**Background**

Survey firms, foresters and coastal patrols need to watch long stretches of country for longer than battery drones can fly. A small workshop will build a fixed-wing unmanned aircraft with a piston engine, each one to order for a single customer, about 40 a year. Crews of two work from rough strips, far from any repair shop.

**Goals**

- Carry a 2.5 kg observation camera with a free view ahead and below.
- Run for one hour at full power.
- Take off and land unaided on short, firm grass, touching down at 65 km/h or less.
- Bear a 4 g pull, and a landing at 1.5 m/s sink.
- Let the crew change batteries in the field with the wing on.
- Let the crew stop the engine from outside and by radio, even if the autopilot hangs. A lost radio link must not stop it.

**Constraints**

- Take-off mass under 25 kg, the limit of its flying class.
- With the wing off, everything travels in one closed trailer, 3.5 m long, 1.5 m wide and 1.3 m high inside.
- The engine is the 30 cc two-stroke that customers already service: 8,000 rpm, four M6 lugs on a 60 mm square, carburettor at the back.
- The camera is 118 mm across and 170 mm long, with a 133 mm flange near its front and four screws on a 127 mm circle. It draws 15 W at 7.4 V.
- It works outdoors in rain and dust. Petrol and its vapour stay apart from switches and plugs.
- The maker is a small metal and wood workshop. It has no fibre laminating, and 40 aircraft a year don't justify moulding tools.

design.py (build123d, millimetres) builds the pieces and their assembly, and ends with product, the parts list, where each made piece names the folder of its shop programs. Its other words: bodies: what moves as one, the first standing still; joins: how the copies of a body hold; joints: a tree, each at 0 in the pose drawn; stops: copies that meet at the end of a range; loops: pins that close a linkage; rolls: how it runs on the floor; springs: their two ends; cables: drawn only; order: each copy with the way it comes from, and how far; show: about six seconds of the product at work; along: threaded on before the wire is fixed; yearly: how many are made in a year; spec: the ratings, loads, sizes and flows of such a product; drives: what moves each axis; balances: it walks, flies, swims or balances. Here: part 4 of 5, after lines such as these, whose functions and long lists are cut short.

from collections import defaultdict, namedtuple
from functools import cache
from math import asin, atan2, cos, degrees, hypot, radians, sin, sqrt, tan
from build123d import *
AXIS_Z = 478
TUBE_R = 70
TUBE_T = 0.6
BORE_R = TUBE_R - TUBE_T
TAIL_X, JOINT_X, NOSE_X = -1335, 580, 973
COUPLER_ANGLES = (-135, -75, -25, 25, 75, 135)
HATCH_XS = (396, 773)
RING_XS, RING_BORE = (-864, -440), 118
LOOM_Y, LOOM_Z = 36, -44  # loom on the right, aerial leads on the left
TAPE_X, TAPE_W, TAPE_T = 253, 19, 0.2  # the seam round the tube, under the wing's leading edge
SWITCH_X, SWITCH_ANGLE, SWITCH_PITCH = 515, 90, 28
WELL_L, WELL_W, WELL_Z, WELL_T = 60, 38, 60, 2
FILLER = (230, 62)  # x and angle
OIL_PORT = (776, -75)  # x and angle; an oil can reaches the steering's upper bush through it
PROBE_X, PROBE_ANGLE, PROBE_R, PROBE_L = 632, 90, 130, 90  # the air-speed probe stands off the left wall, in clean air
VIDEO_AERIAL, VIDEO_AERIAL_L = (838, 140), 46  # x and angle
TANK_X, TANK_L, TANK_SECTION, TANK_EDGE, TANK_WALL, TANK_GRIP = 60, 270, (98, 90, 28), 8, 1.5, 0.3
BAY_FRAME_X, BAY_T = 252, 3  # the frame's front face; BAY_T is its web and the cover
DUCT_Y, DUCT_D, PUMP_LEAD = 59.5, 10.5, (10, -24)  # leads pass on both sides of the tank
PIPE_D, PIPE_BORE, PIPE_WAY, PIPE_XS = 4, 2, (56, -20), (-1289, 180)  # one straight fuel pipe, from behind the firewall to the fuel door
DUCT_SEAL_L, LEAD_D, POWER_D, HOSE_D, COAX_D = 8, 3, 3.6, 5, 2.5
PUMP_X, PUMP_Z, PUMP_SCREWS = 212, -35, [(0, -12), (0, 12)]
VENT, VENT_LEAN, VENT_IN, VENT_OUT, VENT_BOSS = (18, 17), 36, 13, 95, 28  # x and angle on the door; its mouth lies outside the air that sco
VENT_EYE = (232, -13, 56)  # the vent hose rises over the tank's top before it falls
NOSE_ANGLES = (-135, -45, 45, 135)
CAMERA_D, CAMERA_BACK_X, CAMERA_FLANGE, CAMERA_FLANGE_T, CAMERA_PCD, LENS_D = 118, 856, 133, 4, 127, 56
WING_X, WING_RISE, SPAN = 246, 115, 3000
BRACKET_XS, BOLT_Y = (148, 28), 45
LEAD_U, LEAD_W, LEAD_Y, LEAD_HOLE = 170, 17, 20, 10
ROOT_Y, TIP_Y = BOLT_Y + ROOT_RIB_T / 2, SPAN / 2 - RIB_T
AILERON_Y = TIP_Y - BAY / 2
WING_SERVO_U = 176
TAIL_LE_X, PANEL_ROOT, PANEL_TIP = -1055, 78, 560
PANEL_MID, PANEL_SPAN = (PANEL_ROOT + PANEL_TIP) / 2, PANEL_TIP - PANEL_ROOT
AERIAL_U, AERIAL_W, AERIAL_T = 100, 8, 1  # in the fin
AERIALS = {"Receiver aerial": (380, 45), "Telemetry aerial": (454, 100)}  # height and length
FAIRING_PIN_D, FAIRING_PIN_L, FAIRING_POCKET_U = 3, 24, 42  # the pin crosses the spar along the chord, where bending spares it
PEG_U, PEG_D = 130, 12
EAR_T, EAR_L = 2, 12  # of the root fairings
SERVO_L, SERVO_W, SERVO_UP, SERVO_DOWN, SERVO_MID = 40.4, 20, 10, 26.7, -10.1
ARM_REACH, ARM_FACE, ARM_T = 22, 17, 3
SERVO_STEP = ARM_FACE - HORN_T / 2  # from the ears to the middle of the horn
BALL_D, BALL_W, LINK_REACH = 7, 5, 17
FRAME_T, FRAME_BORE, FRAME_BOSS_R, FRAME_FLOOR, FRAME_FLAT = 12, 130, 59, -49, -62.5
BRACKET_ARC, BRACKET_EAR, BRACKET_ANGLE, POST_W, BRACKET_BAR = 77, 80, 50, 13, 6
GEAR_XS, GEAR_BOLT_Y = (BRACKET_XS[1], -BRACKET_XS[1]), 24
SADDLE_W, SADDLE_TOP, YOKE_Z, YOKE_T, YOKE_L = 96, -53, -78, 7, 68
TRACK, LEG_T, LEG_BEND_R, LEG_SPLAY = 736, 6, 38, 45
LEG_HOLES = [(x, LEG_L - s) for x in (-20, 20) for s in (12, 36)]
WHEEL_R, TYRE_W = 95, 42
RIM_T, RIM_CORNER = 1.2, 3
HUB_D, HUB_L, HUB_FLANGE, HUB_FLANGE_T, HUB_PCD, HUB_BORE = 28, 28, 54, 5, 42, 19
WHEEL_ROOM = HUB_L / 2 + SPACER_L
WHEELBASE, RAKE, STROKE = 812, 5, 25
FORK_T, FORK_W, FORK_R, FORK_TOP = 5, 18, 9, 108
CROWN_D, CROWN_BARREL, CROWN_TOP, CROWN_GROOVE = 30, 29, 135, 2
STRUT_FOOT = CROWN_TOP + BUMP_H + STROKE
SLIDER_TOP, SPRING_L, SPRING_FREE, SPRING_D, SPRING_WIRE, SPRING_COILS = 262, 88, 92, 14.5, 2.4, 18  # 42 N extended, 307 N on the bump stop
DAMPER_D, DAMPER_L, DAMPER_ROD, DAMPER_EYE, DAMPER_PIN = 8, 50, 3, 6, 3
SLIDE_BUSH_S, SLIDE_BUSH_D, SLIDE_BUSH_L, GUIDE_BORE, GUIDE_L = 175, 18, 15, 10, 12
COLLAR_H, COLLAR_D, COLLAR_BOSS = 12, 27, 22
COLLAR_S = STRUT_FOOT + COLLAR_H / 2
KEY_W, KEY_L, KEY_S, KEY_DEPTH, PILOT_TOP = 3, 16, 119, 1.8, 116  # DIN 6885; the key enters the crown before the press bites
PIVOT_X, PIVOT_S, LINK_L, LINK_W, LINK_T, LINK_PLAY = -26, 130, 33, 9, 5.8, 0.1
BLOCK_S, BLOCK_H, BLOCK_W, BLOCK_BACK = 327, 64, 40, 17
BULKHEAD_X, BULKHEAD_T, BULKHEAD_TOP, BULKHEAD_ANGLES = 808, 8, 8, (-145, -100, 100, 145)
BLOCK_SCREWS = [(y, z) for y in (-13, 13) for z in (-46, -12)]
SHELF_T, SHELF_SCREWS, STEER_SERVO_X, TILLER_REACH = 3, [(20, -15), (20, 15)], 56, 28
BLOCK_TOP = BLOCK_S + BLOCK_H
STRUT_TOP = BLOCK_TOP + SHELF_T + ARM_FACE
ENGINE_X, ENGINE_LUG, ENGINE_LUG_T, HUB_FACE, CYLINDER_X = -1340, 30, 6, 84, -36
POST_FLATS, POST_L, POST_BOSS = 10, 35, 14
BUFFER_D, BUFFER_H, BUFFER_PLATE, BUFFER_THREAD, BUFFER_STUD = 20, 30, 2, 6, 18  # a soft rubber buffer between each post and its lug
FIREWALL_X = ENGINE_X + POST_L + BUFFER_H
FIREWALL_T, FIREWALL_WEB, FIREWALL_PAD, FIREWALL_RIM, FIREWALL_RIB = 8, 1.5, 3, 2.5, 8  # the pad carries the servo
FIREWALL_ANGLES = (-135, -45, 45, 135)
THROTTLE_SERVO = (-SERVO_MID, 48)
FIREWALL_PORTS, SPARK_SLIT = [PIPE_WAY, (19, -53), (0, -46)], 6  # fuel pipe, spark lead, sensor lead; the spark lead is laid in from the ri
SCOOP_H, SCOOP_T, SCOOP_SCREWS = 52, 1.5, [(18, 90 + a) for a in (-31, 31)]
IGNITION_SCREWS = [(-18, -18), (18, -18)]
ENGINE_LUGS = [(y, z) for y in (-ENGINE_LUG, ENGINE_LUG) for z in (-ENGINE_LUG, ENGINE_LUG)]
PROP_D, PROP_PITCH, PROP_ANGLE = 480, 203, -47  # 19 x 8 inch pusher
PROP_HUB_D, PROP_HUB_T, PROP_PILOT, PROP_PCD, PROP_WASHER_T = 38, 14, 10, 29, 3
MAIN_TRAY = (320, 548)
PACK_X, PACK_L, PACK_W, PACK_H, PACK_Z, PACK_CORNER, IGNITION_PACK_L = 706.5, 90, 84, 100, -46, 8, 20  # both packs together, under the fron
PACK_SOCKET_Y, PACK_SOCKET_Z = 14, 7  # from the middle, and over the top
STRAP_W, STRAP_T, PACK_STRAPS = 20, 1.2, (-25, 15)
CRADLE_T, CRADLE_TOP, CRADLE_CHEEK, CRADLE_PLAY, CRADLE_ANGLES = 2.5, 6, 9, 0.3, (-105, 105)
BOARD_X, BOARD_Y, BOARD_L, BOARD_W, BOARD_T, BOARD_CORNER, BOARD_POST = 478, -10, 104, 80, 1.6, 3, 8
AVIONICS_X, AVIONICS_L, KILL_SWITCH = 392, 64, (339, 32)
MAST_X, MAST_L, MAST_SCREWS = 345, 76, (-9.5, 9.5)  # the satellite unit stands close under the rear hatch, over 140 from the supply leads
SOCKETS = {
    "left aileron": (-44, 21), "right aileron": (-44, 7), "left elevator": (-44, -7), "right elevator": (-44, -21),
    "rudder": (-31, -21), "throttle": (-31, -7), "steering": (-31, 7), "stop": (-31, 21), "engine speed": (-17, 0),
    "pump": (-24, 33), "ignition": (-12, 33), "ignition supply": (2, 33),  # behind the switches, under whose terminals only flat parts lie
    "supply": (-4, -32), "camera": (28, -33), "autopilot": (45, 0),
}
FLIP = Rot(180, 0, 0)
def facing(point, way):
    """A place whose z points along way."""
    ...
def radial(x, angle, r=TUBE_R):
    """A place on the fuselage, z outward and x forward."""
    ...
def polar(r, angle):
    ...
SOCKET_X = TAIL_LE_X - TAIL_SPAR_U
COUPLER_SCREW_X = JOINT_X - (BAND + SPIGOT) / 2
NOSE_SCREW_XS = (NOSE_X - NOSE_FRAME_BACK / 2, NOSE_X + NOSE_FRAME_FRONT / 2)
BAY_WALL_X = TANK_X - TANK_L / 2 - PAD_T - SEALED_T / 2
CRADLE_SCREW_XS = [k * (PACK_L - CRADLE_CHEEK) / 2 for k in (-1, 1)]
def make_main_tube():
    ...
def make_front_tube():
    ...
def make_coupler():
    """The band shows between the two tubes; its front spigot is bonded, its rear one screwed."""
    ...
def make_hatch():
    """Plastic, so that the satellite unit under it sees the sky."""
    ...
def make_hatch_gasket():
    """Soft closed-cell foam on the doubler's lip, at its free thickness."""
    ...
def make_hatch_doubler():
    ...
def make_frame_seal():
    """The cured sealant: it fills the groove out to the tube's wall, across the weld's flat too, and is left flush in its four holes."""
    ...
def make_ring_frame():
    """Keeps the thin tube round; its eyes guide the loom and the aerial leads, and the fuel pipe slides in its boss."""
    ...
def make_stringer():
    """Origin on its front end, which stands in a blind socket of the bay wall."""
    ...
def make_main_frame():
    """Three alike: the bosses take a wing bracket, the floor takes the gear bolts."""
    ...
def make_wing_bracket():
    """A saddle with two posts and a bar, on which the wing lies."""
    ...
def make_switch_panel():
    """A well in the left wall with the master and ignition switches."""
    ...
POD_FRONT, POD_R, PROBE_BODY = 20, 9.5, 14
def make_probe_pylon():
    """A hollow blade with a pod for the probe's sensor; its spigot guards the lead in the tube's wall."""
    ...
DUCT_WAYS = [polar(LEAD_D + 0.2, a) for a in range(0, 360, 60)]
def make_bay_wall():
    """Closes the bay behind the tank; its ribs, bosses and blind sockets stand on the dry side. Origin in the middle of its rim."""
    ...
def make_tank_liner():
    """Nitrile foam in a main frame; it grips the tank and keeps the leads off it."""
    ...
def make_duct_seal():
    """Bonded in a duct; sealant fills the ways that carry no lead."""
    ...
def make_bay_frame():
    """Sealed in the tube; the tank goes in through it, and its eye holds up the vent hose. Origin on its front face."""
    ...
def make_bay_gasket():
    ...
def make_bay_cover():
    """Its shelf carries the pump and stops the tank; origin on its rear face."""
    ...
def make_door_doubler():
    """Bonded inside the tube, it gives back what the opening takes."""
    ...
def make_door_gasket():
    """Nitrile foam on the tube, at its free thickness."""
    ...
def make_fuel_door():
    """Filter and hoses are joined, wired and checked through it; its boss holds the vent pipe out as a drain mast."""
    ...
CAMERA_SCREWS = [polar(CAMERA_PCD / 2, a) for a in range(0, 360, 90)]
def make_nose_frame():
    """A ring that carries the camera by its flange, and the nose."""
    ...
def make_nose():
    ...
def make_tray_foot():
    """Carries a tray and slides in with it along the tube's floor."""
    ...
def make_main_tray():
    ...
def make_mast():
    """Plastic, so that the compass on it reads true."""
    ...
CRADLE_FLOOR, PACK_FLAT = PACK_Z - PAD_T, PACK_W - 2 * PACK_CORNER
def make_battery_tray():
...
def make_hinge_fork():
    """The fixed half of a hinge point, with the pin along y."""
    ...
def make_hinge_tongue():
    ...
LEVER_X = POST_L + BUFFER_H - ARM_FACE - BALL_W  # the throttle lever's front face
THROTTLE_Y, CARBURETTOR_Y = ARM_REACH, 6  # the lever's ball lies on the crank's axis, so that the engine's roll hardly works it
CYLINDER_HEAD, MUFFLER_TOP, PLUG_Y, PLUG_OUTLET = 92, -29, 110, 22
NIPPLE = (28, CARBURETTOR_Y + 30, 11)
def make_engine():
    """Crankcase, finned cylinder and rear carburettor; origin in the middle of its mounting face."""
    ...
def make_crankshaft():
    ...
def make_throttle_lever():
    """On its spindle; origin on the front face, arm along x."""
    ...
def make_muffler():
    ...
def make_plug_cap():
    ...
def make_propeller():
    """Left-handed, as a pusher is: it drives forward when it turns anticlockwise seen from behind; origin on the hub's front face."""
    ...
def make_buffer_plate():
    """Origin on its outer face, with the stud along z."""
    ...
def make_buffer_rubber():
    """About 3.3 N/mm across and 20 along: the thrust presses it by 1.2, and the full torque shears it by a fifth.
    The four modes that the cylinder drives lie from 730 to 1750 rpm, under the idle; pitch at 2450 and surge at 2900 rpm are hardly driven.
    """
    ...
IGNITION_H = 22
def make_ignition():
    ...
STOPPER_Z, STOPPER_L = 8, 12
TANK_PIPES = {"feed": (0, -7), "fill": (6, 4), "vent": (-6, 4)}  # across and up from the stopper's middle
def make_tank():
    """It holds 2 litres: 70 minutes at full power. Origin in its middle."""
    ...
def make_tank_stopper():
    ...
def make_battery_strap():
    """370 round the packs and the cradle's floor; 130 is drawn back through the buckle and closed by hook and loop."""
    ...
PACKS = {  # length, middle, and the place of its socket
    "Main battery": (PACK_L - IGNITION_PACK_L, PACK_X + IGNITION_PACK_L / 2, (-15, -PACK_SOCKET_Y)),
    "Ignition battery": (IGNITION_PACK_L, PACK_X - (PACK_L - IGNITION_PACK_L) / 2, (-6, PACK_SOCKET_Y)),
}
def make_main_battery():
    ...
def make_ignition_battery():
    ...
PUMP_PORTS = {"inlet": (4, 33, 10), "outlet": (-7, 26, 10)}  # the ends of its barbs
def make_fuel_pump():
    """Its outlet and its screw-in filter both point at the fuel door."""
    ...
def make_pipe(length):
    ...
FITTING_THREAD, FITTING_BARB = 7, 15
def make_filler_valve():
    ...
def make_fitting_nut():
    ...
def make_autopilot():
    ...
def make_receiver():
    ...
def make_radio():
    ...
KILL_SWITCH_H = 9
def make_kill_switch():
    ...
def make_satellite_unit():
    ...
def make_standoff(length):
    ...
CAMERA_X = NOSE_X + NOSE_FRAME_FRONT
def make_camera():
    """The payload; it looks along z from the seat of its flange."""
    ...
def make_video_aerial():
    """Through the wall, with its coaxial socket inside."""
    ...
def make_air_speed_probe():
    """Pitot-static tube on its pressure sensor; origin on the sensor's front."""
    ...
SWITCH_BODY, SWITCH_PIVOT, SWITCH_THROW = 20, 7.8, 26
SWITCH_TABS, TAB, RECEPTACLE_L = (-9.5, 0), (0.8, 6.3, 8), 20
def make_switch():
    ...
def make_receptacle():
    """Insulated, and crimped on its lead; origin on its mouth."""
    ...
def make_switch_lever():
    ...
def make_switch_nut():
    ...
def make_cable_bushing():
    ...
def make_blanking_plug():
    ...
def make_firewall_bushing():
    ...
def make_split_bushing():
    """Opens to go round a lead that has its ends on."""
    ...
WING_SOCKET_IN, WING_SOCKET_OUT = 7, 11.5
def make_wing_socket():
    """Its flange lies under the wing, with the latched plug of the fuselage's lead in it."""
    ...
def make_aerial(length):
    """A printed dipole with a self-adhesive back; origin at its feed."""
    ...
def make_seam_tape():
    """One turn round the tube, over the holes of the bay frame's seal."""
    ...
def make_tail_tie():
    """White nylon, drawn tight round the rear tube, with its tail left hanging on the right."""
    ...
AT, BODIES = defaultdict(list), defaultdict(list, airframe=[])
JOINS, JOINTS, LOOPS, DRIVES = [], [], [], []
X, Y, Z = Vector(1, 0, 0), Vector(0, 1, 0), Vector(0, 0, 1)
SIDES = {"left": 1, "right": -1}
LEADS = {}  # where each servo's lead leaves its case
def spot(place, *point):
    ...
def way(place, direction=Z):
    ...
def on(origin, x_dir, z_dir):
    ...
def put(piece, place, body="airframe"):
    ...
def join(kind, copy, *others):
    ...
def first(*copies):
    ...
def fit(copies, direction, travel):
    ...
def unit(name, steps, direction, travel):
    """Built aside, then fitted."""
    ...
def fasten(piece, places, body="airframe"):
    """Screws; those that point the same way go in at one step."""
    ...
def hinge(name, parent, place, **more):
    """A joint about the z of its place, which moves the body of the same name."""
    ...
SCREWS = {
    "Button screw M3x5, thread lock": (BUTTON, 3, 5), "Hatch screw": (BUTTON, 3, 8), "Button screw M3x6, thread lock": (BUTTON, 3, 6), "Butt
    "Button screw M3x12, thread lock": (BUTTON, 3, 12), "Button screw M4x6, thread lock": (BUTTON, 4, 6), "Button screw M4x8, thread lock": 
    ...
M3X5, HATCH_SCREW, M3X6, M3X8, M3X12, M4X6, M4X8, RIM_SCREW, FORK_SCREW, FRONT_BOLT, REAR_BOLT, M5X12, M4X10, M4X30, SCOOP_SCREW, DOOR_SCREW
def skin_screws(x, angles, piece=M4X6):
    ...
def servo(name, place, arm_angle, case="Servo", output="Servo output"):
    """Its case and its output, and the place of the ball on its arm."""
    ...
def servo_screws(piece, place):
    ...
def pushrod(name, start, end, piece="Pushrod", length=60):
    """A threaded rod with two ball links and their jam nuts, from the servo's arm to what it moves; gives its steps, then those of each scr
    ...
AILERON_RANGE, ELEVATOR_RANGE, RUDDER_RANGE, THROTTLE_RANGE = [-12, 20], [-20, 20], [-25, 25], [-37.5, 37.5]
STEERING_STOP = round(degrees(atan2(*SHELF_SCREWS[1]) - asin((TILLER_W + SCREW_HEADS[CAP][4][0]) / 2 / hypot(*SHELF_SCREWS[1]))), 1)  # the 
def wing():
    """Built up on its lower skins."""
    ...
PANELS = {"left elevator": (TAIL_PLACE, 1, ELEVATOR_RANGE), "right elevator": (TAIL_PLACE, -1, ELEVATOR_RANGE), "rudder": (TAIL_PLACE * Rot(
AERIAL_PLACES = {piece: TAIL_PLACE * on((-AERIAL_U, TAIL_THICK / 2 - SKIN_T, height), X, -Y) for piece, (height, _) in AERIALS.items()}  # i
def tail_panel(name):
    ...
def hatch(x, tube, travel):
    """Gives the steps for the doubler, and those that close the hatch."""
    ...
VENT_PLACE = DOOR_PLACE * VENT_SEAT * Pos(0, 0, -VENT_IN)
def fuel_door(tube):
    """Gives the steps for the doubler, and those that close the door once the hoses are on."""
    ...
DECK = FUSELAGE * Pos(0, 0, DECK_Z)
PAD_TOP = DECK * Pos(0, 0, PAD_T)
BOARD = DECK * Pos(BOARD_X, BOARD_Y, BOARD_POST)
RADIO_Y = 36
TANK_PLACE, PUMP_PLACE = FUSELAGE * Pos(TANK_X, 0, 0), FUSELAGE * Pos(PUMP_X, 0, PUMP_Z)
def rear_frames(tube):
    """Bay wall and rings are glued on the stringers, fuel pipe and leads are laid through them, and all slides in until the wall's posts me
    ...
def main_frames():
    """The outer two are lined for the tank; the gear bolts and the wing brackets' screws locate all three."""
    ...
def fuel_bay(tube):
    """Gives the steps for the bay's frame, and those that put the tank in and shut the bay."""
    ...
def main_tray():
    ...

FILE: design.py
def battery_tray():
    """Gives the steps for the cradle, and those that put the packs in through the hatch."""
    cradle, cushion = put("Battery tray", FUSELAGE * Pos(PACK_X, 0, 0)), put("Cushion", FUSELAGE * Pos(PACK_X, 0, CRADLE_FLOOR))
    packs = [put(piece, FUSELAGE * Pos(x, 0, PACK_Z)) for piece, (_, x, _) in PACKS.items()]
    straps = [put("Battery strap", FUSELAGE * Pos(PACK_X + x, 0, 0)) for x in PACK_STRAPS]
    join("glue", cradle, cushion, *straps)  # the straps are stuck under the floor, so that they stay when they are opened
    join("tie", straps[0], *packs)
    join("tie", straps[1], packs[0])
    locks = [step for x in CRADLE_SCREW_XS for step in skin_screws(PACK_X + x, CRADLE_ANGLES, TAPPING)]
    return ([*unit("battery tray", [first(cradle), fit(cushion, Z, 60)], X, NOSE_X - PACK_X + PACK_L), *locks],
            [*[fit(copy, Z, TUBE_R - PACK_Z + 10) for copy in packs], {"put": straps, "in_place": "threaded"}])


def wheel(name, place, owner):
    """Two rim halves clamp the tyre; the bearings' inner rings and their spacer stand still on the axle."""
    hub = put("Wheel hub", place, name)
    steps = [first(hub)]
    for seat in (place * FLIP, place):
        if seat is place:
            steps.append(fit(put("Bearing spacer", place * Pos(0, 0, -INNER_SPACER_L / 2), owner), way(place), 30))
        rings = [put("Bearing outer ring", seat * Pos(0, 0, INNER_SPACER_L / 2), name), put("Bearing inner ring", seat * Pos(0, 0, INNER_SPACER_L / 2), owner)]
        join("press", rings[0], hub)
        steps.append(fit(rings, way(seat), 10))
    parts = [put("Rim half", place * Rot(0, 180, 0), name), put("Tyre", place, name), put("Rim half", place, name)]
    hinge(name, owner, facing(place.position, Y))
    return [*steps, *[fit(copy, way(place), 45) for copy in parts], *fasten(RIM_SCREW, [place * Pos(x, y, RIM_T) for x, y in RIM_BOLTS], name)]

def axle_set(piece, head, grip, owner):
    """The axle from one side, washer and lock nut from the other."""
    end = head * Pos(0, 0, -grip) * FLIP
    return [fit(put(piece, head, owner), way(head), grip + 20), fit(put("Axle washer", end, owner), way(end), 15), fit(put("Axle nut", end * Pos(0, 0, WASHER_T), owner), way(end), 15)]


def main_gear():
    saddles = [put("Gear saddle", FUSELAGE * Pos(x, 0, 0)) for x in GEAR_XS]
    steps = [fit(saddles, -Z, 30), fit(put("Gear yoke", FUSELAGE), -Z, 30),
             *fasten(M6X35, [FUSELAGE * Pos(x, side * GEAR_BOLT_Y, YOKE_Z - YOKE_T) * FLIP for x in GEAR_XS for side in (-1, 1)])]
    for k, (word, side) in enumerate(SIDES.items()):
        seats = [FUSELAGE * seat for seat in LEG_SEATS[k * len(LEG_HOLES):][:len(LEG_HOLES)]]
        place = facing((0, side * TRACK / 2, WHEEL_R), side * Y)
        steps += [fit(put("Main leg", FUSELAGE * Rot(0, 0, 180 * k) * LEG_FOOT), side * Y, 40), *fasten(M5X12, seats),
                  fit(put("Wheel spacer", place * Pos(0, 0, -WHEEL_ROOM)), side * Y, 10), *unit(f"{word} wheel", wheel(f"{word} wheel", place, "airframe"), side * Y, 30),
                  *axle_set("Main axle", place * Pos(0, 0, HUB_L / 2), MAIN_GRIP, "airframe")]
    return steps


LINK_SWING = round(degrees(asin((COLLAR_S - PIVOT_S) / 2 / LINK_L) - asin((COLLAR_S - PIVOT_S - STROKE) / 2 / LINK_L)), 1)


def nose_leg():
    """The strut turns to steer; the slider runs in it on a spring, and the torque links turn it along."""
    up = way(STRUT)
    slider, crown = put("Slider", STRUT, "nose spring"), put("Crown", STRUT, "nose spring")
    strut, collar = put("Strut", STRUT, "steering"), put("Collar", STRUT, "steering")
    join("press", crown, slider)
    bush, pin = put("Slide bush", STRUT * Pos(0, 0, SLIDE_BUSH_S), "steering"), put("Damper pin", STRUT * facing((0, -DAMPER_PIN_L / 2, DAMPER_PIN_S), Y), "steering")
    guide, bump = put("Slider guide", STRUT * Pos(0, 0, SLIDER_TOP - GUIDE_L), "nose spring"), put("Bump stop", STRUT * Pos(0, 0, CROWN_TOP), "nose spring")
    damper = [put("Damper body", STRUT * Pos(0, 0, SPRING_SEAT), "steering"), put("Damper rod", STRUT * Pos(0, 0, SLIDER_TOP), "nose spring")]
    join("press", strut, bush, pin)
    join("glue", collar, strut)
    join("press", guide, slider)
    join("glue", bump, crown)
    place = STRUT * facing((0, 0, 0), -Y)
    spacers = [fit(put("Wheel spacer", seat * Pos(0, 0, WHEEL_ROOM) * FLIP, "nose spring"), way(seat), 15) for seat in (place, place * FLIP)]
    lower = [first(slider), fit(put("Crown key", STRUT * on((KEY_FLOOR, 0, KEY_S), Z, X), "nose spring"), way(STRUT, X), 5), fit(crown, -up, 40),
             fit(put("Fork", STRUT, "nose spring"), -up, 10), *fasten(FORK_SCREW, [STRUT * Pos(0, 0, FORK_TOP - FORK_T) * FLIP], "nose spring"),
             *unit("nose wheel", [*wheel("nose wheel", place, "nose spring"), *spacers], -up, 120),
             *axle_set("Nose axle", place * Pos(0, 0, NOSE_GRIP / 2), NOSE_GRIP, "nose spring"),
             fit(bump, up, SLIDER_TOP - CROWN_TOP + 5), fit(guide, up, 20), fit(damper, up, 15)]
    top, foot = Vector(PIVOT_X, 0, COLLAR_S), Vector(PIVOT_X, 0, PIVOT_S)
    knee = (top + foot) / 2 - X * sqrt(LINK_L**2 - (top - foot).length**2 / 4)
    pins = [STRUT * facing(top, Y), STRUT * facing(knee + Y * LINK_PLAY, -Y), STRUT * facing(foot, Y)]
    links = [put("Torque link", STRUT * on(top + Y * LINK_PLAY, knee - top, Y), "upper link"), put("Torque link", STRUT * on(knee - Y * LINK_T, foot - knee, Y), "lower link")]
    screws = [fit(put("Shoulder screw, thread lock", pin, body), way(pin), 16) for pin, body in zip(pins, ("steering", "upper link", "lower link"))]
    hinge("steering", "airframe", STRUT * Pos(0, 0, BLOCK_S), range=[-STEERING_STOP, STEERING_STOP])
    JOINTS.append({"name": "nose spring", "type": "slide", "on": "steering", "moves": "nose spring", "at": spot(STRUT, 0, 0, STRUT_FOOT), "axis": up, "range": [0, STROKE]})
    hinge("upper link", "steering", pins[0], range=[0, LINK_SWING])
    hinge("lower link", "upper link", pins[1])
    LOOPS.append({"between": ["lower link", "nose spring"], "at": pins[2].position, "axis": Y})
    return [first(strut), fit(collar, -up, 20), fit(bush, -up, 30), fit(put("Strut spring", STRUT * Pos(0, 0, SLIDER_TOP), "steering"), -up, 190), *unit("slider", lower, -up, 200),
            fit(pin, Y, 25), fit(put("Stop screw, thread lock", STRUT * facing((COLLAR_BOSS, 0, COLLAR_S), X), "steering"), way(STRUT, X), 20),
            fit(links[0], Y, 10), screws[0], fit(links[1], -Y, 10), *screws[1:]]


def nose_gear(tube):
    up, shelf = way(STRUT), STRUT * Pos(0, 0, BLOCK_TOP)
    block, bulkhead = put("Steering block", STRUT), put("Bulkhead", FUSELAGE * Pos(BULKHEAD_X, 0, 0))
    join("glue", bulkhead, tube)  # screws alone would tear the thin wall when the wheel is knocked
    bushes = [put("Steering bush", shelf), put("Steering bush", STRUT * Pos(0, 0, BLOCK_S) * FLIP)]
    join("press", block, *bushes)
    place = shelf * SHELF_SERVO
    copies, ball = servo("steering", place, 180, "Steering servo", "Servo saver")
    mount = [first(block), fit(bushes[0], up, 20), fit(bushes[1], -up, 20), fit(put("Thrust washer", STRUT * Pos(0, 0, STRUT_SHOULDER)), -up, 5), fit(bulkhead, X, 10),
             *fasten(M5X16, [FUSELAGE * facing((BULKHEAD_X + BULKHEAD_T, y, z), X) for y, z in BLOCK_SCREWS]),
             fit(put("Servo shelf", shelf), up, 10), *fasten(M4X10, [shelf * Pos(x, y, SHELF_T) for x, y in SHELF_SCREWS]), fit(copies, up, 35), *servo_screws(M3X6, place)]
    steps = [*unit("steering mount", mount, X, 240), *skin_screws(BULKHEAD_X + BULKHEAD_T / 2, BULKHEAD_ANGLES), *unit("nose leg", nose_leg(), -up, 110),
             fit(put("Steering arm", STRUT, "steering"), up, 70), *fasten(M4X30, [STRUT * facing((-TILLER_FLAT, 0, TILLER_S), -X)], "steering")]
    rod, screws = pushrod("steering", ball, STRUT * Pos(0, TILLER_REACH, STRUT_TOP + BALL_W / 2), "Steering rod", 40)
    return [*steps, *unit("steering rod", rod, up, 60), *screws[0], *screws[1]]


WELL = FUSELAGE * radial(SWITCH_X, SWITCH_ANGLE, 0)
SWITCHES = {name: WELL * Location((k * SWITCH_PITCH / 2, 0, WELL_Z), (0, 0, 90)) for name, k in (("master switch", 1), ("ignition switch", -1))}
RECEPTACLES = [Pos(x, 0, -SWITCH_BODY - 0.5) for x in SWITCH_TABS]


def switch_panel(tube):
    panel, out = put("Switch panel", WELL), way(WELL)
    join("glue", panel, tube)
    steps = [first(panel)]
    for name, place in SWITCHES.items():
        pivot = place * Pos(0, 0, SWITCH_PIVOT)
        pair = [put("Toggle switch", place), put("Switch lever", pivot * Rot(0, -SWITCH_THROW / 2, 0), name)]
        hinge(name, "airframe", pivot * facing((0, 0, 0), Y), range=[0, SWITCH_THROW], holds_by=pair)
        steps += [fit(pair, -out, 35), fit(put("Switch nut, thread lock", place * Pos(0, 0, WELL_T)), out, 30)]
        join("clamp", pair[0], *(receptacles := [put("Push-on receptacle", place * seat) for seat in RECEPTACLES]))
        steps.append(fit(receptacles, -out, 10))
    return unit("switch panel", steps, out, 60)


NOSE_PLACE = FUSELAGE * Pos(NOSE_X, 0, 0)
PYLON = FUSELAGE * radial(PROBE_X, PROBE_ANGLE, 0)
PROBE_SEAT = PYLON * facing((POD_FRONT, 0, PROBE_R), X)


def air_speed_probe(tube):
    pylon, probe = put("Probe pylon", PYLON), put("Air-speed probe", PROBE_SEAT)
    join("glue", pylon, tube, probe)
    return unit("probe", [first(pylon), fit(probe, X, 20)], way(PYLON), 15)


def nose():
    steps = [first(put("Nose frame", NOSE_PLACE)), fit(put("Camera", FUSELAGE * on((CAMERA_X, 0, 0), Y, X)), X, CAMERA_X - CAMERA_BACK_X + 5),
             *fasten(M3X12, [FUSELAGE * facing((CAMERA_X + CAMERA_FLANGE_T, y, z), X) for y, z in CAMERA_SCREWS]),
             fit(put("Nose", NOSE_PLACE), X, 60), *skin_screws(NOSE_SCREW_XS[1], NOSE_ANGLES, M4X8)]
    return [*unit("nose", steps, X, NOSE_X - CAMERA_BACK_X + 10), *skin_screws(NOSE_SCREW_XS[0], NOSE_ANGLES)]


FIREWALL, ENGINE = FUSELAGE * Pos(FIREWALL_X, 0, 0), FUSELAGE * Pos(ENGINE_X, 0, 0)
IGNITION = FIREWALL * on((FIREWALL_T, 0, 0), Y, X)
CRANK = ENGINE * radial(0, PROP_ANGLE, 0)
ENGINE_TORQUE, ENGINE_PEAK, ENGINE_RPM = 2.5, 3, 8000


def power_unit():
    """Engine, ignition and throttle servo go in with the firewall."""
    place, lever = FIREWALL * on((0, *THROTTLE_SERVO), Y, -X), ENGINE * on((LEVER_X, THROTTLE_Y, 0), -Y, X)
    copies, ball = servo("throttle", place, 180)
    wall = put("Firewall", FIREWALL)
    bushings = [put(f"{kind} bushing", FIREWALL * on((0, y, z), Z, -X)) for kind, (y, z) in zip(("Firewall", "Split", "Firewall"), FIREWALL_PORTS)]
    for bushing in bushings:
        join("snap", bushing, wall)
    steps = [first(wall), fit(bushings, -X, 12), fit(copies, -X, 35), *servo_screws(M3X6, place),
             fit(put("Ignition unit", IGNITION), X, 10), *fasten(M3X8, [IGNITION * Pos(x, y, 2) for x, y in IGNITION_SCREWS])]
    for y, z in ENGINE_LUGS:
        foot = FIREWALL * facing((0, y, z), -X)
        seat = foot * Pos(0, 0, POST_L)
        buffer = [put("Buffer plate", seat * FLIP), put("Buffer rubber", seat), put("Buffer plate", seat * Pos(0, 0, BUFFER_H))]
        steps += [*fasten(M5X16, [foot * Pos(0, 0, -FIREWALL_T) * FLIP]), fit(put("Engine post", foot), -X, 15), fit(buffer, -X, BUFFER_STUD + 3)]
    engine = [put("Engine", ENGINE), put("Crankshaft", CRANK, "propeller"), put("Throttle lever", lever, "throttle"), put("Muffler", ENGINE), put("Plug cap", ENGINE)]
    hinge("throttle", "airframe", lever, range=THROTTLE_RANGE)
    hinge("propeller", "airframe", ENGINE * facing((-HUB_FACE, 0, 0), -X))
    DRIVES.append({"joint": "propeller", "by": engine[:2], "rated": ENGINE_TORQUE, "peak": ENGINE_PEAK, "speed": ENGINE_RPM * 6})
    rod, screws = pushrod("throttle", ball, lever * Pos(ARM_REACH, 0, BALL_W / 2), "Throttle rod", 30)
    steps += [*unit("engine", [first(*engine), *unit("throttle rod", rod, X, 15), *screws[1]], -X, 70),
              fit([put("Engine nut", ENGINE * facing((-ENGINE_LUG_T, y, z), -X)) for y, z in ENGINE_LUGS], -X, BUFFER_STUD), *screws[0]]
    return [*unit("power unit", steps, -X, 110), *skin_screws(FIREWALL_X + FIREWALL_T / 2, FIREWALL_ANGLES)]


def cooling_scoop():
    steps = [fit(put("Cooling scoop", FUSELAGE * Pos(TAIL_X, 0, 0)), Y, 50)]
    for x, angle in SCOOP_SCREWS:
        seat, up = FUSELAGE * radial(TAIL_X + x, angle, BORE_R - 0.08) * FLIP, 1 if angle < 90 else -1
        steps += [*fasten(SCOOP_SCREW, [FUSELAGE * radial(TAIL_X + x, angle, TUBE_R + EAR_T)]),
                  {"put": [put("Scoop nut", seat)], "path": [way(seat) * 7, (0, -13, 16 * up), (0, -22, 4 * up), -X * 130]}]
    return steps


def propeller():
    back = -HUB_FACE - PROP_HUB_T - PROP_WASHER_T
    return [fit(put("Propeller", CRANK * Pos(-HUB_FACE, 0, 0), "propeller"), -X, 25), fit(put("Propeller washer", CRANK * Pos(back + PROP_WASHER_T / 2, 0, 0), "propeller"), -X, 10),
            *fasten(M4X25, [CRANK * facing((back, y, z), -X) for y, z in prop_holes()], "propeller")]


BUSHING = FUSELAGE * radial(WING_X - LEAD_U, 0)
FILLER_PLACE, VIDEO_PLACE = FUSELAGE * radial(*FILLER), FUSELAGE * radial(*VIDEO_AERIAL)


def through_wall(piece, place):
    return [fit(put(piece, place), way(place), 20), fit(put("Fitting nut, thread lock", place * Pos(0, 0, -TUBE_T - 0.3) * FLIP), way(place, -Z), 16)]


def aircraft():
    tube, front, coupler = put("Main tube", FUSELAGE), put("Front tube", FUSELAGE), put("Coupler", FUSELAGE * Pos(JOINT_X, 0, 0))
    bushing, tie, socket = put("Cable bushing", BUSHING), put("Tail tie", FUSELAGE * Pos(RING_XS[0], 0, 0)), put("Tail socket", FUSELAGE * Pos(SOCKET_X, 0, 0))
    join("glue", tube, socket, tape := put("Seam tape", FUSELAGE * Pos(TAPE_X, 0, 0)))
    join("glue", coupler, front)
    join("snap", bushing, tube)
    join("snap", plug := put("Blanking plug", port := FUSELAGE * radial(*OIL_PORT)), front)
    join("tie", tie, tube)  # closed by its ratchet
    (rear_doubler, rear_hatch), (front_doubler, front_hatch) = hatch(HATCH_XS[0], tube, 330), hatch(HATCH_XS[1], front, 350)
    (door_doubler, door), (bay_frame, tank), (cradle, packs) = fuel_door(tube), fuel_bay(tube), battery_tray()
    steps = [first(tube), *main_frames(), fit([put("Wing bracket", FUSELAGE * Pos(x, 0, 0)) for x in BRACKET_XS], Z, 40),
             *fasten(M5X20, [FUSELAGE * radial(x, side * BRACKET_ANGLE, BRACKET_EAR) for x in BRACKET_XS for side in (-1, 1)]), *main_gear(),
             *rear_frames(tube), fit(socket, -X, SOCKET_X - TAIL_X + 20), *door_doubler, *through_wall("Filler valve", FILLER_PLACE), fit(bushing, Z, 10),
             *bay_frame, {"put": [tape], "in_place": "wound"}, *rear_doubler, *tank, *door, *main_tray(), *switch_panel(tube)]
    forward = [first(front), fit(coupler, -X, 25), *front_doubler, *cradle, *nose_gear(front), *through_wall("Video aerial", VIDEO_PLACE), *air_speed_probe(front), fit(plug, way(port), 10)]
    return [*steps, *unit("front section", forward, X, 30), *skin_screws(COUPLER_SCREW_X, COUPLER_ANGLES), *nose(), *[step for name in PANELS for step in tail_panel(name)],
            *power_unit(), *cooling_scoop(), {"put": [tie], "in_place": "tied"}, *wing(), *packs, *rear_hatch, *front_hatch, *propeller()]


ORDER = aircraft()

# ---- Cables and hoses
#
# Main supply, 7.4 V: main battery (28 Ah), master switch (25 A), a twisted pair of 2.5 mm2 and an XT30 plug to the carrier board; 9.5 A steady, 21 A with all servos stalled.
#   Servo rail, behind a 25 A fuse. Seven servos, 2.5 A at stall: each has its driver and potentiometer inside, a 3 A fuse and socket of its own and a three-core lead,
#   and takes its pulses from the autopilot. Fuel pump, 0.55 A: a 1.5 A fuse, a MOSFET on the board, two-core lead.
#   Camera, 2 A: its own 3 A fuse from the supply, two-core lead; a data lead from the autopilot, and a coaxial lead to the video aerial under the nose.
# Logic rail, 5 V 2 A: its own 2 A fuse from the supply and the board's step-down module feed the autopilot through the 14-core lead;
#   the autopilot feeds and reads receiver, radio, satellite unit and air-speed probe.
# Ignition rail, 7.4 V 1 A: ignition battery (7 Ah), ignition switch, a 3 A fuse and a normally open relay on the board, two-core lead to the ignition unit, spark lead.
#   The Hall sensor on the crankcase times the spark. The unit's speed output drives an optocoupler on the board through a two-core lead,
#   so that neither the logic rail nor its ground goes to the engine.
# Stop, three ways: the ignition switch; the autopilot, which drops the relay in 0.2 s; and the kill switch, which a channel of the receiver closes on the stop command
#   and which then shorts the relay's drive, whatever the autopilot does. A lost link leaves the kill switch open: the engine runs on, and the autopilot flies home.
#   A capacitor holds the relay for 10 s through a reset of the autopilot; it drops if the autopilot stays dead, and at once with the logic rail.
#   The master switch cuts the servos, the pump and the relay.
# Aerials: the tube screens radio waves, so receiver and radio each feed a dipole in the wooden fin through a coaxial lead.
# Fuel: filler valve to tank; tank over the bay frame's eye to the vent pipe; pickup to pump to fuel pipe, and from its end behind the firewall to the carburettor.
#   Each hose is pushed over its barb or pipe and wired
#   Ahead of the firewall all hose joints lie in the vented bay, behind the fuel door, and no plug does.
# Leads have latched couplings in the servo bays, at the tail and at the coupler, and are laced into looms; each is drawn as one run

CABLES = []


def cable(d, finish, *corners):
    """Straight runs and round bends through corners that count from the tube's axis."""
    points = [Vector(corner) + Z * AXIS_Z for corner in corners]
    runs = [b - a for a, b in zip(points, points[1:])]
    through = [(points[0], runs[0])]
    for k, (point, before, after) in enumerate(zip(points[1:], runs, runs[1:])):
        most = min(before.length * (0.9 if k == 0 else 0.49), after.length * (0.9 if k == len(runs) - 2 else 0.49))
        reach = min(max(3.3 * d * tan(radians(before.get_angle(after) / 2)), d), most)
        through += [(point - before.normalized() * reach, before), (point + after.normalized() * reach, after)]
    CABLES.append({"d": d, "finish": finish, "through": [["airframe", point, run.normalized()] for point, run in [*through, (points[-1], runs[-1])]]})


def inboard(place, *point):
    return spot(place, *point) - Z * AXIS_Z


def from_socket(name, z, shift=0):
    """Up from a socket of the carrier board."""
    x, y = SOCKETS[name]
    return inboard(BOARD, x + shift, y, BOARD_T), (BOARD_X + x + shift, BOARD_Y + y, z)


def into_servo(name):
    return inboard(LEADS[name], 16, 0, 0), inboard(LEADS[name])


def past_tank(side, k, start=BAY_FRAME_X + 25, end=BAY_WALL_X - 20):
    """Place k of six round the middle of a duct."""
    y, z = DUCT_WAYS[k]
    return [(x, side * DUCT_Y + y, z) for x in (start, end)]


def on_kill_switch(x, z):
    """Up from its top."""
    return inboard(DECK, KILL_SWITCH[0] + x, KILL_SWITCH[1], KILL_SWITCH_H), (KILL_SWITCH[0] + x, KILL_SWITCH[1], z)


def tail_loom():
    """Six leads side by side: past the tank on the right, then through the eyes of the ring frames."""
    ends = {name: [inboard(place, -PEG_U, side * 20, 0), inboard(place, -PEG_U, side * (PANEL_MID - SERVO_STEP + 5 - SERVO_DOWN), 0), inboard(LEADS[name])]
            for name, (place, side, _) in PANELS.items()}
    ends["throttle"] = [(FIREWALL_X + 70, 36, 20), *into_servo("throttle")]
    for name, y in (("engine speed", -10), ("ignition", 10)):
        ends[name] = [inboard(IGNITION, y, 0, IGNITION_H + 25), inboard(IGNITION, y, 0, IGNITION_H)]
    for k, (name, end) in enumerate(ends.items()):
        y, z = DUCT_WAYS[k]
        start = {"ignition": [*from_socket(name, 38), (AVIONICS_X - 12, -50, 36), (BAY_FRAME_X + 60, -DUCT_Y - 4, 6)],
                 "engine speed": [*from_socket(name, 10), (BOARD_X - 36, -DUCT_Y - 4, 12), (BAY_FRAME_X + 60, -DUCT_Y - 4, -2)],
                 }.get(name, [*from_socket(name, z + 12), (AVIONICS_X + 10, y - DUCT_Y, z + 8)])
        low = [(x, y - LOOM_Y, z + LOOM_Z) for x in (RING_XS[1] + 60, SOCKET_X - 40)]
        cable(LEAD_D, "black rubber", *start, *past_tank(-1, k), *low, *end)


def aileron_leads():
    x, high = WING_X - LEAD_U, WING_RISE + LEAD_W
    for k, (word, side) in enumerate(SIDES.items()):
        name, y = f"{word} aileron", side * (LEAD_D / 2 + 0.2)
        round_tank = [(x + ahead - 4 * k, *polar(FRAME_BORE / 2 - 3, angle)) for ahead, angle in ((40, 65), (20, 42), (4, 20))]
        cable(LEAD_D, "black rubber", *from_socket(name, 20 + 4 * k), (AVIONICS_X, DUCT_Y - 3 * k, 14), *past_tank(1, -k, end=BRACKET_XS[0] - 14), *round_tank,
              (x, y, TUBE_R - 16), (x, y, TUBE_R + 8), (x, side * LEAD_Y, WING_RISE - 19), (x, side * LEAD_Y, WING_RISE - WING_SOCKET_OUT))
        cable(LEAD_D, "black rubber", (x, side * LEAD_Y, WING_RISE + WING_SOCKET_IN), (x, side * LEAD_Y, high + 1), (x, side * (AILERON_Y - 180), high),
              (WING_X - WING_SERVO_U - 26, side * (AILERON_Y - 100), WING_RISE + LEAD_W - 2), *into_servo(name))


def aerials():
    """Past the tank on the left, inboard of the fuel pipe, and up through the fin's peg and ribs."""
    x = TAIL_LE_X - PEG_U
    for k, (side, aerial) in enumerate(zip((1, -1), AERIAL_PLACES.values())):
        feed = inboard(aerial, 0, 22, AERIAL_T)
        start = inboard(PAD_TOP, AVIONICS_X - 18, side * RADIO_Y, 12)
        low = [(along, LOOM_Y + side * 4.5, LOOM_Z) for along in (RING_XS[1] + 60, SOCKET_X - 40)]
        cable(COAX_D, "grey plastic", start, (start.X, start.Y, 2 + 24 * k), (start.X - 14, DUCT_Y - 4, 2 + 8 * k), *past_tank(1, 2 + 2 * k), (BAY_WALL_X - 120, LOOM_Y + side * 4.5, -4), *low,
              (x, side * 2.9, 20), (x, side * 2.9, feed.Z), feed - Y * 12, feed)
    stem = inboard(VIDEO_PLACE, 0, 0, -FITTING_BARB - 14)
    cable(COAX_D, "grey plastic", inboard(VIDEO_PLACE, 0, 0, -FITTING_BARB), stem, (CAMERA_BACK_X, stem.Y, stem.Z))


def supplies():
    """Each pack's two leads run together to its switch, which breaks the plus, and on together over the board's tall parts to their plug."""
    for (name, place), (_, middle, (x, y)), socket in zip(SWITCHES.items(), PACKS.values(), ("supply", "ignition supply")):
        plug, high = Vector(middle + x - 4, y, PACK_Z + PACK_H + PACK_SOCKET_Z), 28 if name == "master switch" else 40
        upper, lower = (inboard(place * seat, 0, 0, -RECEPTACLE_L) for seat in RECEPTACLES)
        far, over = (lower - Y * 13, ()) if name == "master switch" else (lower - Y * 20, (BOARD_X + SOCKETS[socket][0],))
        to_switch = lambda across: [plug + Y * across, (PACK_X - PACK_L / 2 - 20, y + across, plug.Z), (JOINT_X + 10, 4 + across, high + 8), (upper.X + 26, 4 + across, high)]
        to_board = lambda across: [*[(along + across, far.Y - 2 + across, 15 - across) for along in over], *reversed(from_socket(socket, 15 - across, across))]
        cable(POWER_D, "red plastic", *to_switch(2), upper - Y * 13, upper)
        cable(POWER_D, "red plastic", lower, far, *to_board(2.2))
        cable(POWER_D, "black plastic", *to_switch(-2), far + (0, -4, 13), *to_board(-2.2))


def avionics_leads():
    top = lambda x, y, height: (inboard(PAD_TOP, AVIONICS_X + x, y, height), inboard(PAD_TOP, AVIONICS_X + x, y, 32))
    cable(4, "grey plastic", *from_socket("autopilot", 25), (AVIONICS_X + 24, 0, 30), top(24, 0, 16)[0])
    for side in (-1, 1):
        cable(LEAD_D, "black rubber", *top(0, side * RADIO_Y, 12), *reversed(top(0, side * 12, 16)))
    cable(LEAD_D, "black rubber", *top(-10, RADIO_Y - 6, 12), *reversed(on_kill_switch(10, 5)))
    cable(LEAD_D, "black rubber", *from_socket("stop", 31), (AVIONICS_X, KILL_SWITCH[1] - 8, 34), *reversed(on_kill_switch(-8, 30)))
    cable(LEAD_D, "black rubber", inboard(DECK, MAST_X + 25, 0, MAST_L + 5), inboard(DECK, AVIONICS_X - 8, 0, MAST_L + 5), top(-8, 0, 16)[0])
    cable(LEAD_D, "black rubber", *from_socket("pump", 11), (AVIONICS_X, 20, 11), (MAIN_TRAY[0] - 10, 18, 6), (BAY_FRAME_X + 30, *PUMP_LEAD), (PUMP_X + 11, *PUMP_LEAD))
    forward = lambda k: [(x, -54, 22 + 3.4 * k) for x in (MAIN_TRAY[1], BULKHEAD_X)]  # along the right wall, clear of packs and steering
    cable(LEAD_D, "black rubber", *from_socket("steering", 22), *forward(-1), inboard(LEADS["steering"], 40, 0, 0), inboard(LEADS["steering"]))
    cable(LEAD_D, "black rubber", *from_socket("camera", 22), *forward(0), (CAMERA_BACK_X - 20, -36, 30), (CAMERA_BACK_X, -36, 30))
    cable(LEAD_D, "black rubber", top(14, -14, 16)[0], (AVIONICS_X + 14, -14, 34), *forward(1), (CAMERA_BACK_X - 20, -28, 38), (CAMERA_BACK_X, -28, 38))
    cable(2, "black rubber", inboard(PROBE_SEAT, 0, 0, -PROBE_BODY), inboard(PYLON, 0, 0, PROBE_R), inboard(PYLON, 0, 0, 48), (JOINT_X, 36, 44), (AVIONICS_X + 14, 12, 44), top(14, 12, 16)[0])


def engine_lines():
    _, (spark_y, spark_z), (_, sensor_z) = FIREWALL_PORTS
    x, gap, plug = FIREWALL_X + FIREWALL_T + IGNITION_H / 2, TAIL_X - 9, Vector(ENGINE_X + CYLINDER_X, PLUG_Y, -PLUG_OUTLET)
    cable(4.5, "steel", (x, 26, -6), (x, 41, -6), (x, 41, -36), (x, spark_y, spark_z), (gap, spark_y, spark_z), (gap, PLUG_Y, -48), (plug.X, PLUG_Y, -48), plug)
    cable(LEAD_D, "black rubber", (x, 0, -12), (x + 6, 0, sensor_z), (FIREWALL_X, 0, sensor_z), (ENGINE_X - 64, 0, sensor_z), (ENGINE_X - 64, 0, -16))
    for y in (-ENGINE_LUG, ENGINE_LUG):  # slack wire ropes catch the engine if the rubber tears; each has a swaged eye round a post and round a lug
        post, lug, bow = FIREWALL_X - POST_L + 6, ENGINE_X - ENGINE_LUG_T / 2, ENGINE_LUG + BUFFER_D + 2
        cable(1.5, "steel", (post, y, ENGINE_LUG + POST_FLATS / 2), (post, y, bow), (lug, y, bow), (lug, y, ENGINE_LUG + 7))


def fuel_hoses():
    hose = lambda *corners: cable(HOSE_D, "yellow plastic", *corners)
    feed, fill, vent = (inboard(TANK_PLACE, TANK_L / 2 + STOPPER_L + 8, y, STOPPER_Z + z) for y, z in TANK_PIPES.values())
    inlet, outlet = (inboard(PUMP_PLACE, *port) for port in PUMP_PORTS.values())
    nipple, barb, mast, (x, y, z) = inboard(ENGINE, *NIPPLE), inboard(FILLER_PLACE, 0, 0, -FITTING_BARB), inboard(VENT_PLACE), VENT_EYE
    hose(feed, feed + X * 17, (inlet.X + 10, inlet.Y + 17, 7), inlet + Y * 17, inlet)
    hose(outlet, (outlet.X, *PIPE_WAY), (PIPE_XS[1], *PIPE_WAY))
    hose((PIPE_XS[0], *PIPE_WAY), (PIPE_XS[0] - 17, *PIPE_WAY), nipple + Y * 18, nipple)
    hose(fill, fill + X * 17, inboard(FILLER_PLACE, 0, 0, -FITTING_BARB - 8), barb)
    hose(vent, vent + X * 17, (x, y + 18, z), (x, y - 20, z), (x - 6, -50, 20), (mast.X, -48, -32), (mast.X, -24, -48), inboard(VENT_PLACE, 0, 0, -10), mast)  # slack, so that the door lifts off


for lay in (tail_loom, aileron_leads, aerials, supplies, avionics_leads, engine_lines, fuel_hoses):
    lay()

if __name__ == "__main__":
    assembly = Compound(children=[
        AT["Main tube"][0] * make_main_tube(),  # Main tube-1
        AT["Front tube"][0] * make_front_tube(),  # Front tube-1
        AT["Coupler"][0] * make_coupler(),  # Coupler-1
        *[at * make_ring_frame() for at in AT["Ring frame"]],  # Ring frame
        *[at * make_stringer() for at in AT["Stringer"]],  # Stringer
        AT["Bay wall"][0] * make_bay_wall(),  # Bay wall-1
        AT["Bay frame"][0] * make_bay_frame(),  # Bay frame-1
        *[at * make_duct_seal() for at in AT["Duct seal"]],  # Duct seal
        AT["Bay gasket"][0] * make_bay_gasket(),  # Bay gasket-1
        AT["Bay cover"][0] * make_bay_cover(),  # Bay cover-1
        *[at * make_tank_liner() for at in AT["Tank liner"]],  # Tank liner
        AT["Filler valve"][0] * make_filler_valve(),  # Filler valve-1
        *[at * make_fitting_nut() for at in AT["Fitting nut, thread lock"]],  # Fitting nut, thread lock
        *[at * make_frame_seal() for at in AT["Frame seal"]],  # Frame seal
        AT["Fuel pipe"][0] * make_pipe(PIPE_XS[1] - PIPE_XS[0]),  # Fuel pipe-1
        AT["Door doubler"][0] * make_door_doubler(),  # Door doubler-1
        AT["Door gasket"][0] * make_door_gasket(),  # Door gasket-1
        AT["Fuel door"][0] * make_fuel_door(),  # Fuel door-1
        AT["Vent pipe"][0] * make_pipe(VENT_IN + VENT_OUT),  # Vent pipe-1
        AT["Cable bushing"][0] * make_cable_bushing(),  # Cable bushing-1
        AT["Blanking plug"][0] * make_blanking_plug(),  # Blanking plug-1
        AT["Tail tie"][0] * make_tail_tie(),  # Tail tie-1
        AT["Seam tape"][0] * make_seam_tape(),  # Seam tape-1
        *[at * make_hatch_doubler() for at in AT["Hatch doubler"]],  # Hatch doubler
        *[at * make_clinch_nut() for at in AT["Clinch nut"]],  # Clinch nut
        *[at * make_hatch() for at in AT["Hatch"]],  # Hatch
        *[at * make_hatch_gasket() for at in AT["Hatch gasket"]],  # Hatch gasket
        AT["Tail socket"][0] * make_tail_socket(),  # Tail socket-1

        *[at * make_main_frame() for at in AT["Main frame"]],  # Main frame
        *[at * make_wing_bracket() for at in AT["Wing bracket"]],  # Wing bracket
        *[at * make_gear_saddle() for at in AT["Gear saddle"]],  # Gear saddle
        AT["Gear yoke"][0] * make_gear_yoke(),  # Gear yoke-1
        *[at * make_main_leg() for at in AT["Main leg"]],  # Main leg
        *[at * make_wheel_spacer() for at in AT["Wheel spacer"]],  # Wheel spacer
        *[at * make_wheel_hub() for at in AT["Wheel hub"]],  # Wheel hub
        *[at * make_bearing_outer_ring() for at in AT["Bearing outer ring"]],  # Bearing outer ring
        *[at * make_bearing_inner_ring() for at in AT["Bearing inner ring"]],  # Bearing inner ring
        *[at * make_bearing_spacer() for at in AT["Bearing spacer"]],  # Bearing spacer
        *[at * make_rim_half() for at in AT["Rim half"]],  # Rim half
        *[at * make_tyre() for at in AT["Tyre"]],  # Tyre
        *[at * make_main_axle() for at in AT["Main axle"]],  # Main axle
        *[at * make_washer() for at in AT["Axle washer"]],  # Axle washer
        *[at * make_lock_nut(8) for at in AT["Axle nut"]],  # Axle nut
        AT["Main tray"][0] * make_main_tray(),  # Main tray-1
        *[at * make_cushion() for at in AT["Cushion"]],  # Cushion
        *[at * make_tray_foot() for at in AT["Tray foot"]],  # Tray foot
        AT["Fuel tank"][0] * make_tank(),  # Fuel tank-1
        AT["Tank stopper"][0] * make_tank_stopper(),  # Tank stopper-1
        AT["Avionics pad"][0] * make_avionics_pad(),  # Avionics pad-1
        AT["Autopilot"][0] * make_autopilot(),  # Autopilot-1
        AT["Receiver"][0] * make_receiver(),  # Receiver-1
        AT["Telemetry radio"][0] * make_radio(),  # Telemetry radio-1
        AT["Kill switch"][0] * make_kill_switch(),  # Kill switch-1
        AT["Fuel pump"][0] * make_fuel_pump(),  # Fuel pump-1
        AT["Mast"][0] * make_mast(),  # Mast-1
        *[at * make_standoff(BOARD_POST) for at in AT["Board standoff"]],  # Board standoff
        AT["Carrier board"][0] * make_carrier_board(),  # Carrier board-1
        AT["Satellite unit"][0] * make_satellite_unit(),  # Satellite unit-1
        AT["Steering block"][0] * make_steering_block(),  # Steering block-1
        AT["Bulkhead"][0] * make_bulkhead(),  # Bulkhead-1
        *[at * make_bush() for at in AT["Steering bush"]],  # Steering bush
        AT["Thrust washer"][0] * make_thrust_washer(),  # Thrust washer-1
        AT["Steering servo"][0] * make_servo_case(),  # Steering servo-1
        AT["Servo saver"][0] * make_servo_saver(),  # Servo saver-1
        AT["Servo shelf"][0] * make_servo_shelf(),  # Servo shelf-1
        AT["Slider"][0] * make_slider(),  # Slider-1
        AT["Crown"][0] * make_crown(),  # Crown-1
        AT["Crown key"][0] * make_crown_key(),  # Crown key-1
        AT["Strut"][0] * make_strut(),  # Strut-1
        AT["Collar"][0] * make_collar(),  # Collar-1
        AT["Fork"][0] * make_fork(),  # Fork-1
        AT["Nose axle"][0] * make_nose_axle(),  # Nose axle-1
        *[at * make_torque_link() for at in AT["Torque link"]],  # Torque link
        *[at * make_shoulder_screw() for at in AT["Shoulder screw, thread lock"]],  # Shoulder screw, thread lock
        AT["Strut spring"][0] * make_strut_spring(),  # Strut spring-1
        AT["Slide bush"][0] * make_slide_bush(),  # Slide bush-1
        AT["Slider guide"][0] * make_slider_guide(),  # Slider guide-1
        AT["Bump stop"][0] * make_bump_stop(),  # Bump stop-1
        AT["Damper body"][0] * make_damper_body(),  # Damper body-1
        AT["Damper rod"][0] * make_damper_rod(),  # Damper rod-1
        AT["Damper pin"][0] * make_pin(DAMPER_PIN, DAMPER_PIN_L),  # Damper pin-1
        AT["Stop screw, thread lock"][0] * make_stop_screw(),  # Stop screw, thread lock-1
        AT["Steering arm"][0] * make_steering_arm(),  # Steering arm-1
        AT["Steering rod"][0] * make_rod(40),  # Steering rod-1
        *[at * make_rod(60) for at in AT["Pushrod"]],  # Pushrod
        *[at * make_jam_nut() for at in AT["Jam nut"]],  # Jam nut
        *[at * make_ball_link() for at in AT["Ball link"]],  # Ball link
        *[at * make_link_ball() for at in AT["Link ball"]],  # Link ball
        AT["Switch panel"][0] * make_switch_panel(),  # Switch panel-1
        *[at * make_switch() for at in AT["Toggle switch"]],  # Toggle switch
        *[at * make_switch_lever() for at in AT["Switch lever"]],  # Switch lever
        *[at * make_receptacle() for at in AT["Push-on receptacle"]],  # Push-on receptacle
        *[at * make_switch_nut() for at in AT["Switch nut, thread lock"]],  # Switch nut, thread lock
        AT["Battery tray"][0] * make_battery_tray(),  # Battery tray-1
        AT["Main battery"][0] * make_main_battery(),  # Main battery-1
        AT["Ignition battery"][0] * make_ignition_battery(),  # Ignition battery-1
        *[at * make_battery_strap() for at in AT["Battery strap"]],  # Battery strap
        *[at * make_tail_spar() for at in AT["Tail spar"]],  # Tail spar
        *[at * make_tail_rib() for at in AT["Tail rib"]],  # Tail rib
        *[at * make_tail_hinge_block() for at in AT["Tail hinge block"]],  # Tail hinge block
        *[at * make_tail_tip_rib() for at in AT["Tail tip rib"]],  # Tail tip rib
        AT["Left tail servo skin"][0] * make_left_tail_servo_skin(),  # Left tail servo skin-1
        *[at * make_tail_skin() for at in AT["Tail skin"]],  # Tail skin
        *[at * make_tail_leading_edge() for at in AT["Tail leading edge"]],  # Tail leading edge
        *[at * make_tail_hinge_spar() for at in AT["Tail hinge spar"]],  # Tail hinge spar
        *[at * make_root_fairing() for at in AT["Root fairing"]],  # Root fairing
        *[at * make_pin(FAIRING_PIN_D, FAIRING_PIN_L) for at in AT["Fairing pin"]],  # Fairing pin
        *[at * make_servo_case() for at in AT["Servo"]],  # Servo
        *[at * make_servo_output() for at in AT["Servo output"]],  # Servo output
        *[at * make_servo_frame() for at in AT["Servo frame"]],  # Servo frame
        *[at * make_servo_seat() for at in AT["Servo seat"]],  # Servo seat
        *[at * make_tail_flap_spar() for at in AT["Tail flap spar"]],  # Tail flap spar
        *[at * make_tail_flap_horn() for at in AT["Tail flap horn"]],  # Tail flap horn
        *[at * make_tail_flap_core() for at in AT["Tail flap core"]],  # Tail flap core
        *[at * make_tail_flap_rib() for at in AT["Tail flap rib"]],  # Tail flap rib
        *[at * make_tail_flap_skin() for at in AT["Tail flap skin"]],  # Tail flap skin
        *[at * make_tail_flap_slotted_skin() for at in AT["Tail flap slotted skin"]],  # Tail flap slotted skin
        *[at * make_hinge_fork() for at in AT["Hinge fork"]],  # Hinge fork
        *[at * make_hinge_tongue() for at in AT["Hinge tongue"]],  # Hinge tongue
        *[at * make_right_tail_servo_skin() for at in AT["Right tail servo skin"]],  # Right tail servo skin
        AT["Receiver aerial"][0] * make_aerial(AERIALS["Receiver aerial"][1]),  # Receiver aerial-1
        AT["Telemetry aerial"][0] * make_aerial(AERIALS["Telemetry aerial"][1]),  # Telemetry aerial-1
        AT["Fin cap"][0] * make_fin_cap(),  # Fin cap-1
        AT["Firewall"][0] * make_firewall(),  # Firewall-1
        *[at * make_firewall_bushing() for at in AT["Firewall bushing"]],  # Firewall bushing
        AT["Split bushing"][0] * make_split_bushing(),  # Split bushing-1
        AT["Ignition unit"][0] * make_ignition(),  # Ignition unit-1
        *[at * make_buffer_plate() for at in AT["Buffer plate"]],  # Buffer plate
        *[at * make_lock_nut(BUFFER_THREAD) for at in AT["Engine nut"]],  # Engine nut
        *[at * make_buffer_rubber() for at in AT["Buffer rubber"]],  # Buffer rubber
        *[at * make_engine_post() for at in AT["Engine post"]],  # Engine post
        AT["Engine"][0] * make_engine(),  # Engine-1
        AT["Crankshaft"][0] * make_crankshaft(),  # Crankshaft-1
        AT["Throttle lever"][0] * make_throttle_lever(),  # Throttle lever-1
        AT["Muffler"][0] * make_muffler(),  # Muffler-1
        AT["Plug cap"][0] * make_plug_cap(),  # Plug cap-1
        AT["Throttle rod"][0] * make_rod(30),  # Throttle rod-1
        AT["Cooling scoop"][0] * make_cooling_scoop(),  # Cooling scoop-1
        *[at * make_lock_nut(3) for at in AT["Scoop nut"]],  # Scoop nut
        AT["Left lower wing skin"][0] * make_left_lower_wing_skin(),  # Left lower wing skin-1
        AT["Right lower wing skin"][0] * make_right_lower_wing_skin(),  # Right lower wing skin-1
        AT["Left upper wing skin"][0] * make_left_upper_wing_skin(),  # Left upper wing skin-1
        AT["Right upper wing skin"][0] * make_right_upper_wing_skin(),  # Right upper wing skin-1
        *[at * make_spar_cap() for at in AT["Spar cap"]],  # Spar cap
        AT["Lower inner cap"][0] * make_lower_inner_cap(),  # Lower inner cap-1
        AT["Upper inner cap"][0] * make_upper_inner_cap(),  # Upper inner cap-1
        *[at * make_skin_stringer(INNER_CAP_L) for at in AT["Lower wing stringer"]],  # Lower wing stringer
        *[at * make_skin_stringer(2 * TIP_Y) for at in AT["Upper wing stringer"]],  # Upper wing stringer
        AT["Wing leading edge"][0] * make_wing_leading_edge(),  # Wing leading edge-1
        *[at * make_wing_rib() for at in AT["Wing rib"]],  # Wing rib
        *[at * make_root_rib() for at in AT["Root rib"]],  # Root rib
        *[at * make_wing_tip_rib() for at in AT["Wing tip rib"]],  # Wing tip rib
        *[at * make_spar_web() for at in AT["Spar web"]],  # Spar web
        *[at * make_shear_block() for at in AT["Shear block"]],  # Shear block
        *[at * make_outer_rib() for at in AT["Outer rib"]],  # Outer rib
        *[at * make_nose_rib() for at in AT["Nose rib"]],  # Nose rib
        *[at * make_inner_rib() for at in AT["Inner rib"]],  # Inner rib
        AT["Wing trailing edge"][0] * make_wing_trailing_edge(),  # Wing trailing edge-1
        *[at * make_wing_hinge_block() for at in AT["Wing hinge block"]],  # Wing hinge block
        *[at * make_wing_hinge_spar() for at in AT["Wing hinge spar"]],  # Wing hinge spar
        *[at * make_wing_socket() for at in AT["Wing socket"]],  # Wing socket
        *[at * make_front_wing_sleeve() for at in AT["Front wing sleeve"]],  # Front wing sleeve
        *[at * make_rear_wing_sleeve() for at in AT["Rear wing sleeve"]],  # Rear wing sleeve
        *[at * make_aileron_spar() for at in AT["Aileron spar"]],  # Aileron spar
        *[at * make_aileron_horn() for at in AT["Aileron horn"]],  # Aileron horn
        *[at * make_aileron_core() for at in AT["Aileron core"]],  # Aileron core
        *[at * make_aileron_rib() for at in AT["Aileron rib"]],  # Aileron rib
        *[at * make_aileron_skin() for at in AT["Aileron skin"]],  # Aileron skin
        *[at * make_aileron_slotted_skin() for at in AT["Aileron slotted skin"]],  # Aileron slotted skin
        AT["Nose"][0] * make_nose(),  # Nose-1
        AT["Air-speed probe"][0] * make_air_speed_probe(),  # Air-speed probe-1
        AT["Probe pylon"][0] * make_probe_pylon(),  # Probe pylon-1
        AT["Nose frame"][0] * make_nose_frame(),  # Nose frame-1
        AT["Camera"][0] * make_camera(),  # Camera-1
        AT["Video aerial"][0] * make_video_aerial(),  # Video aerial-1
        AT["Propeller"][0] * make_propeller(),  # Propeller-1
        AT["Propeller washer"][0] * make_propeller_washer(),  # Propeller washer-1
        *[at * make_screw(*SCREWS[HATCH_SCREW]) for at in AT[HATCH_SCREW]],  # Hatch screw
        *[at * make_screw(*SCREWS[M4X6]) for at in AT[M4X6]],  # Button screw M4x6, thread lock
        *[at * make_screw(*SCREWS[M5X20]) for at in AT[M5X20]],  # Cap screw M5x20, thread lock
        *[at * make_screw(*SCREWS[M6X35]) for at in AT[M6X35]],  # Cap screw M6x35, thread lock
        *[at * make_screw(*SCREWS[M5X12]) for at in AT[M5X12]],  # Cap screw M5x12, thread lock
        *[at * make_screw(*SCREWS[RIM_SCREW]) for at in AT[RIM_SCREW]],  # Rim screw, thread lock
        *[at * make_screw(*SCREWS[TAPPING]) for at in AT[TAPPING]],  # Tapping screw
        *[at * make_screw(*SCREWS[M3X8]) for at in AT[M3X8]],  # Button screw M3x8, thread lock
        *[at * make_screw(*SCREWS[M3X5]) for at in AT[M3X5]],  # Button screw M3x5, thread lock
        *[at * make_screw(*SCREWS[M5X16]) for at in AT[M5X16]],  # Cap screw M5x16, thread lock
        *[at * make_screw(*SCREWS[M4X8]) for at in AT[M4X8]],  # Button screw M4x8, thread lock
        *[at * make_screw(*SCREWS[M3X6]) for at in AT[M3X6]],  # Button screw M3x6, thread lock
        *[at * make_screw(*SCREWS[FORK_SCREW]) for at in AT[FORK_SCREW]],  # Fork screw, thread lock
        *[at * make_screw(*SCREWS[DOOR_SCREW]) for at in AT[DOOR_SCREW]],  # Door screw
        *[at * make_screw(*SCREWS[M4X25]) for at in AT[M4X25]],  # Cap screw M4x25, thread lock
        *[at * make_screw(*SCREWS[M4X10]) for at in AT[M4X10]],  # Cap screw M4x10, thread lock
        *[at * make_screw(*SCREWS[M4X30]) for at in AT[M4X30]],  # Cap screw M4x30, thread lock
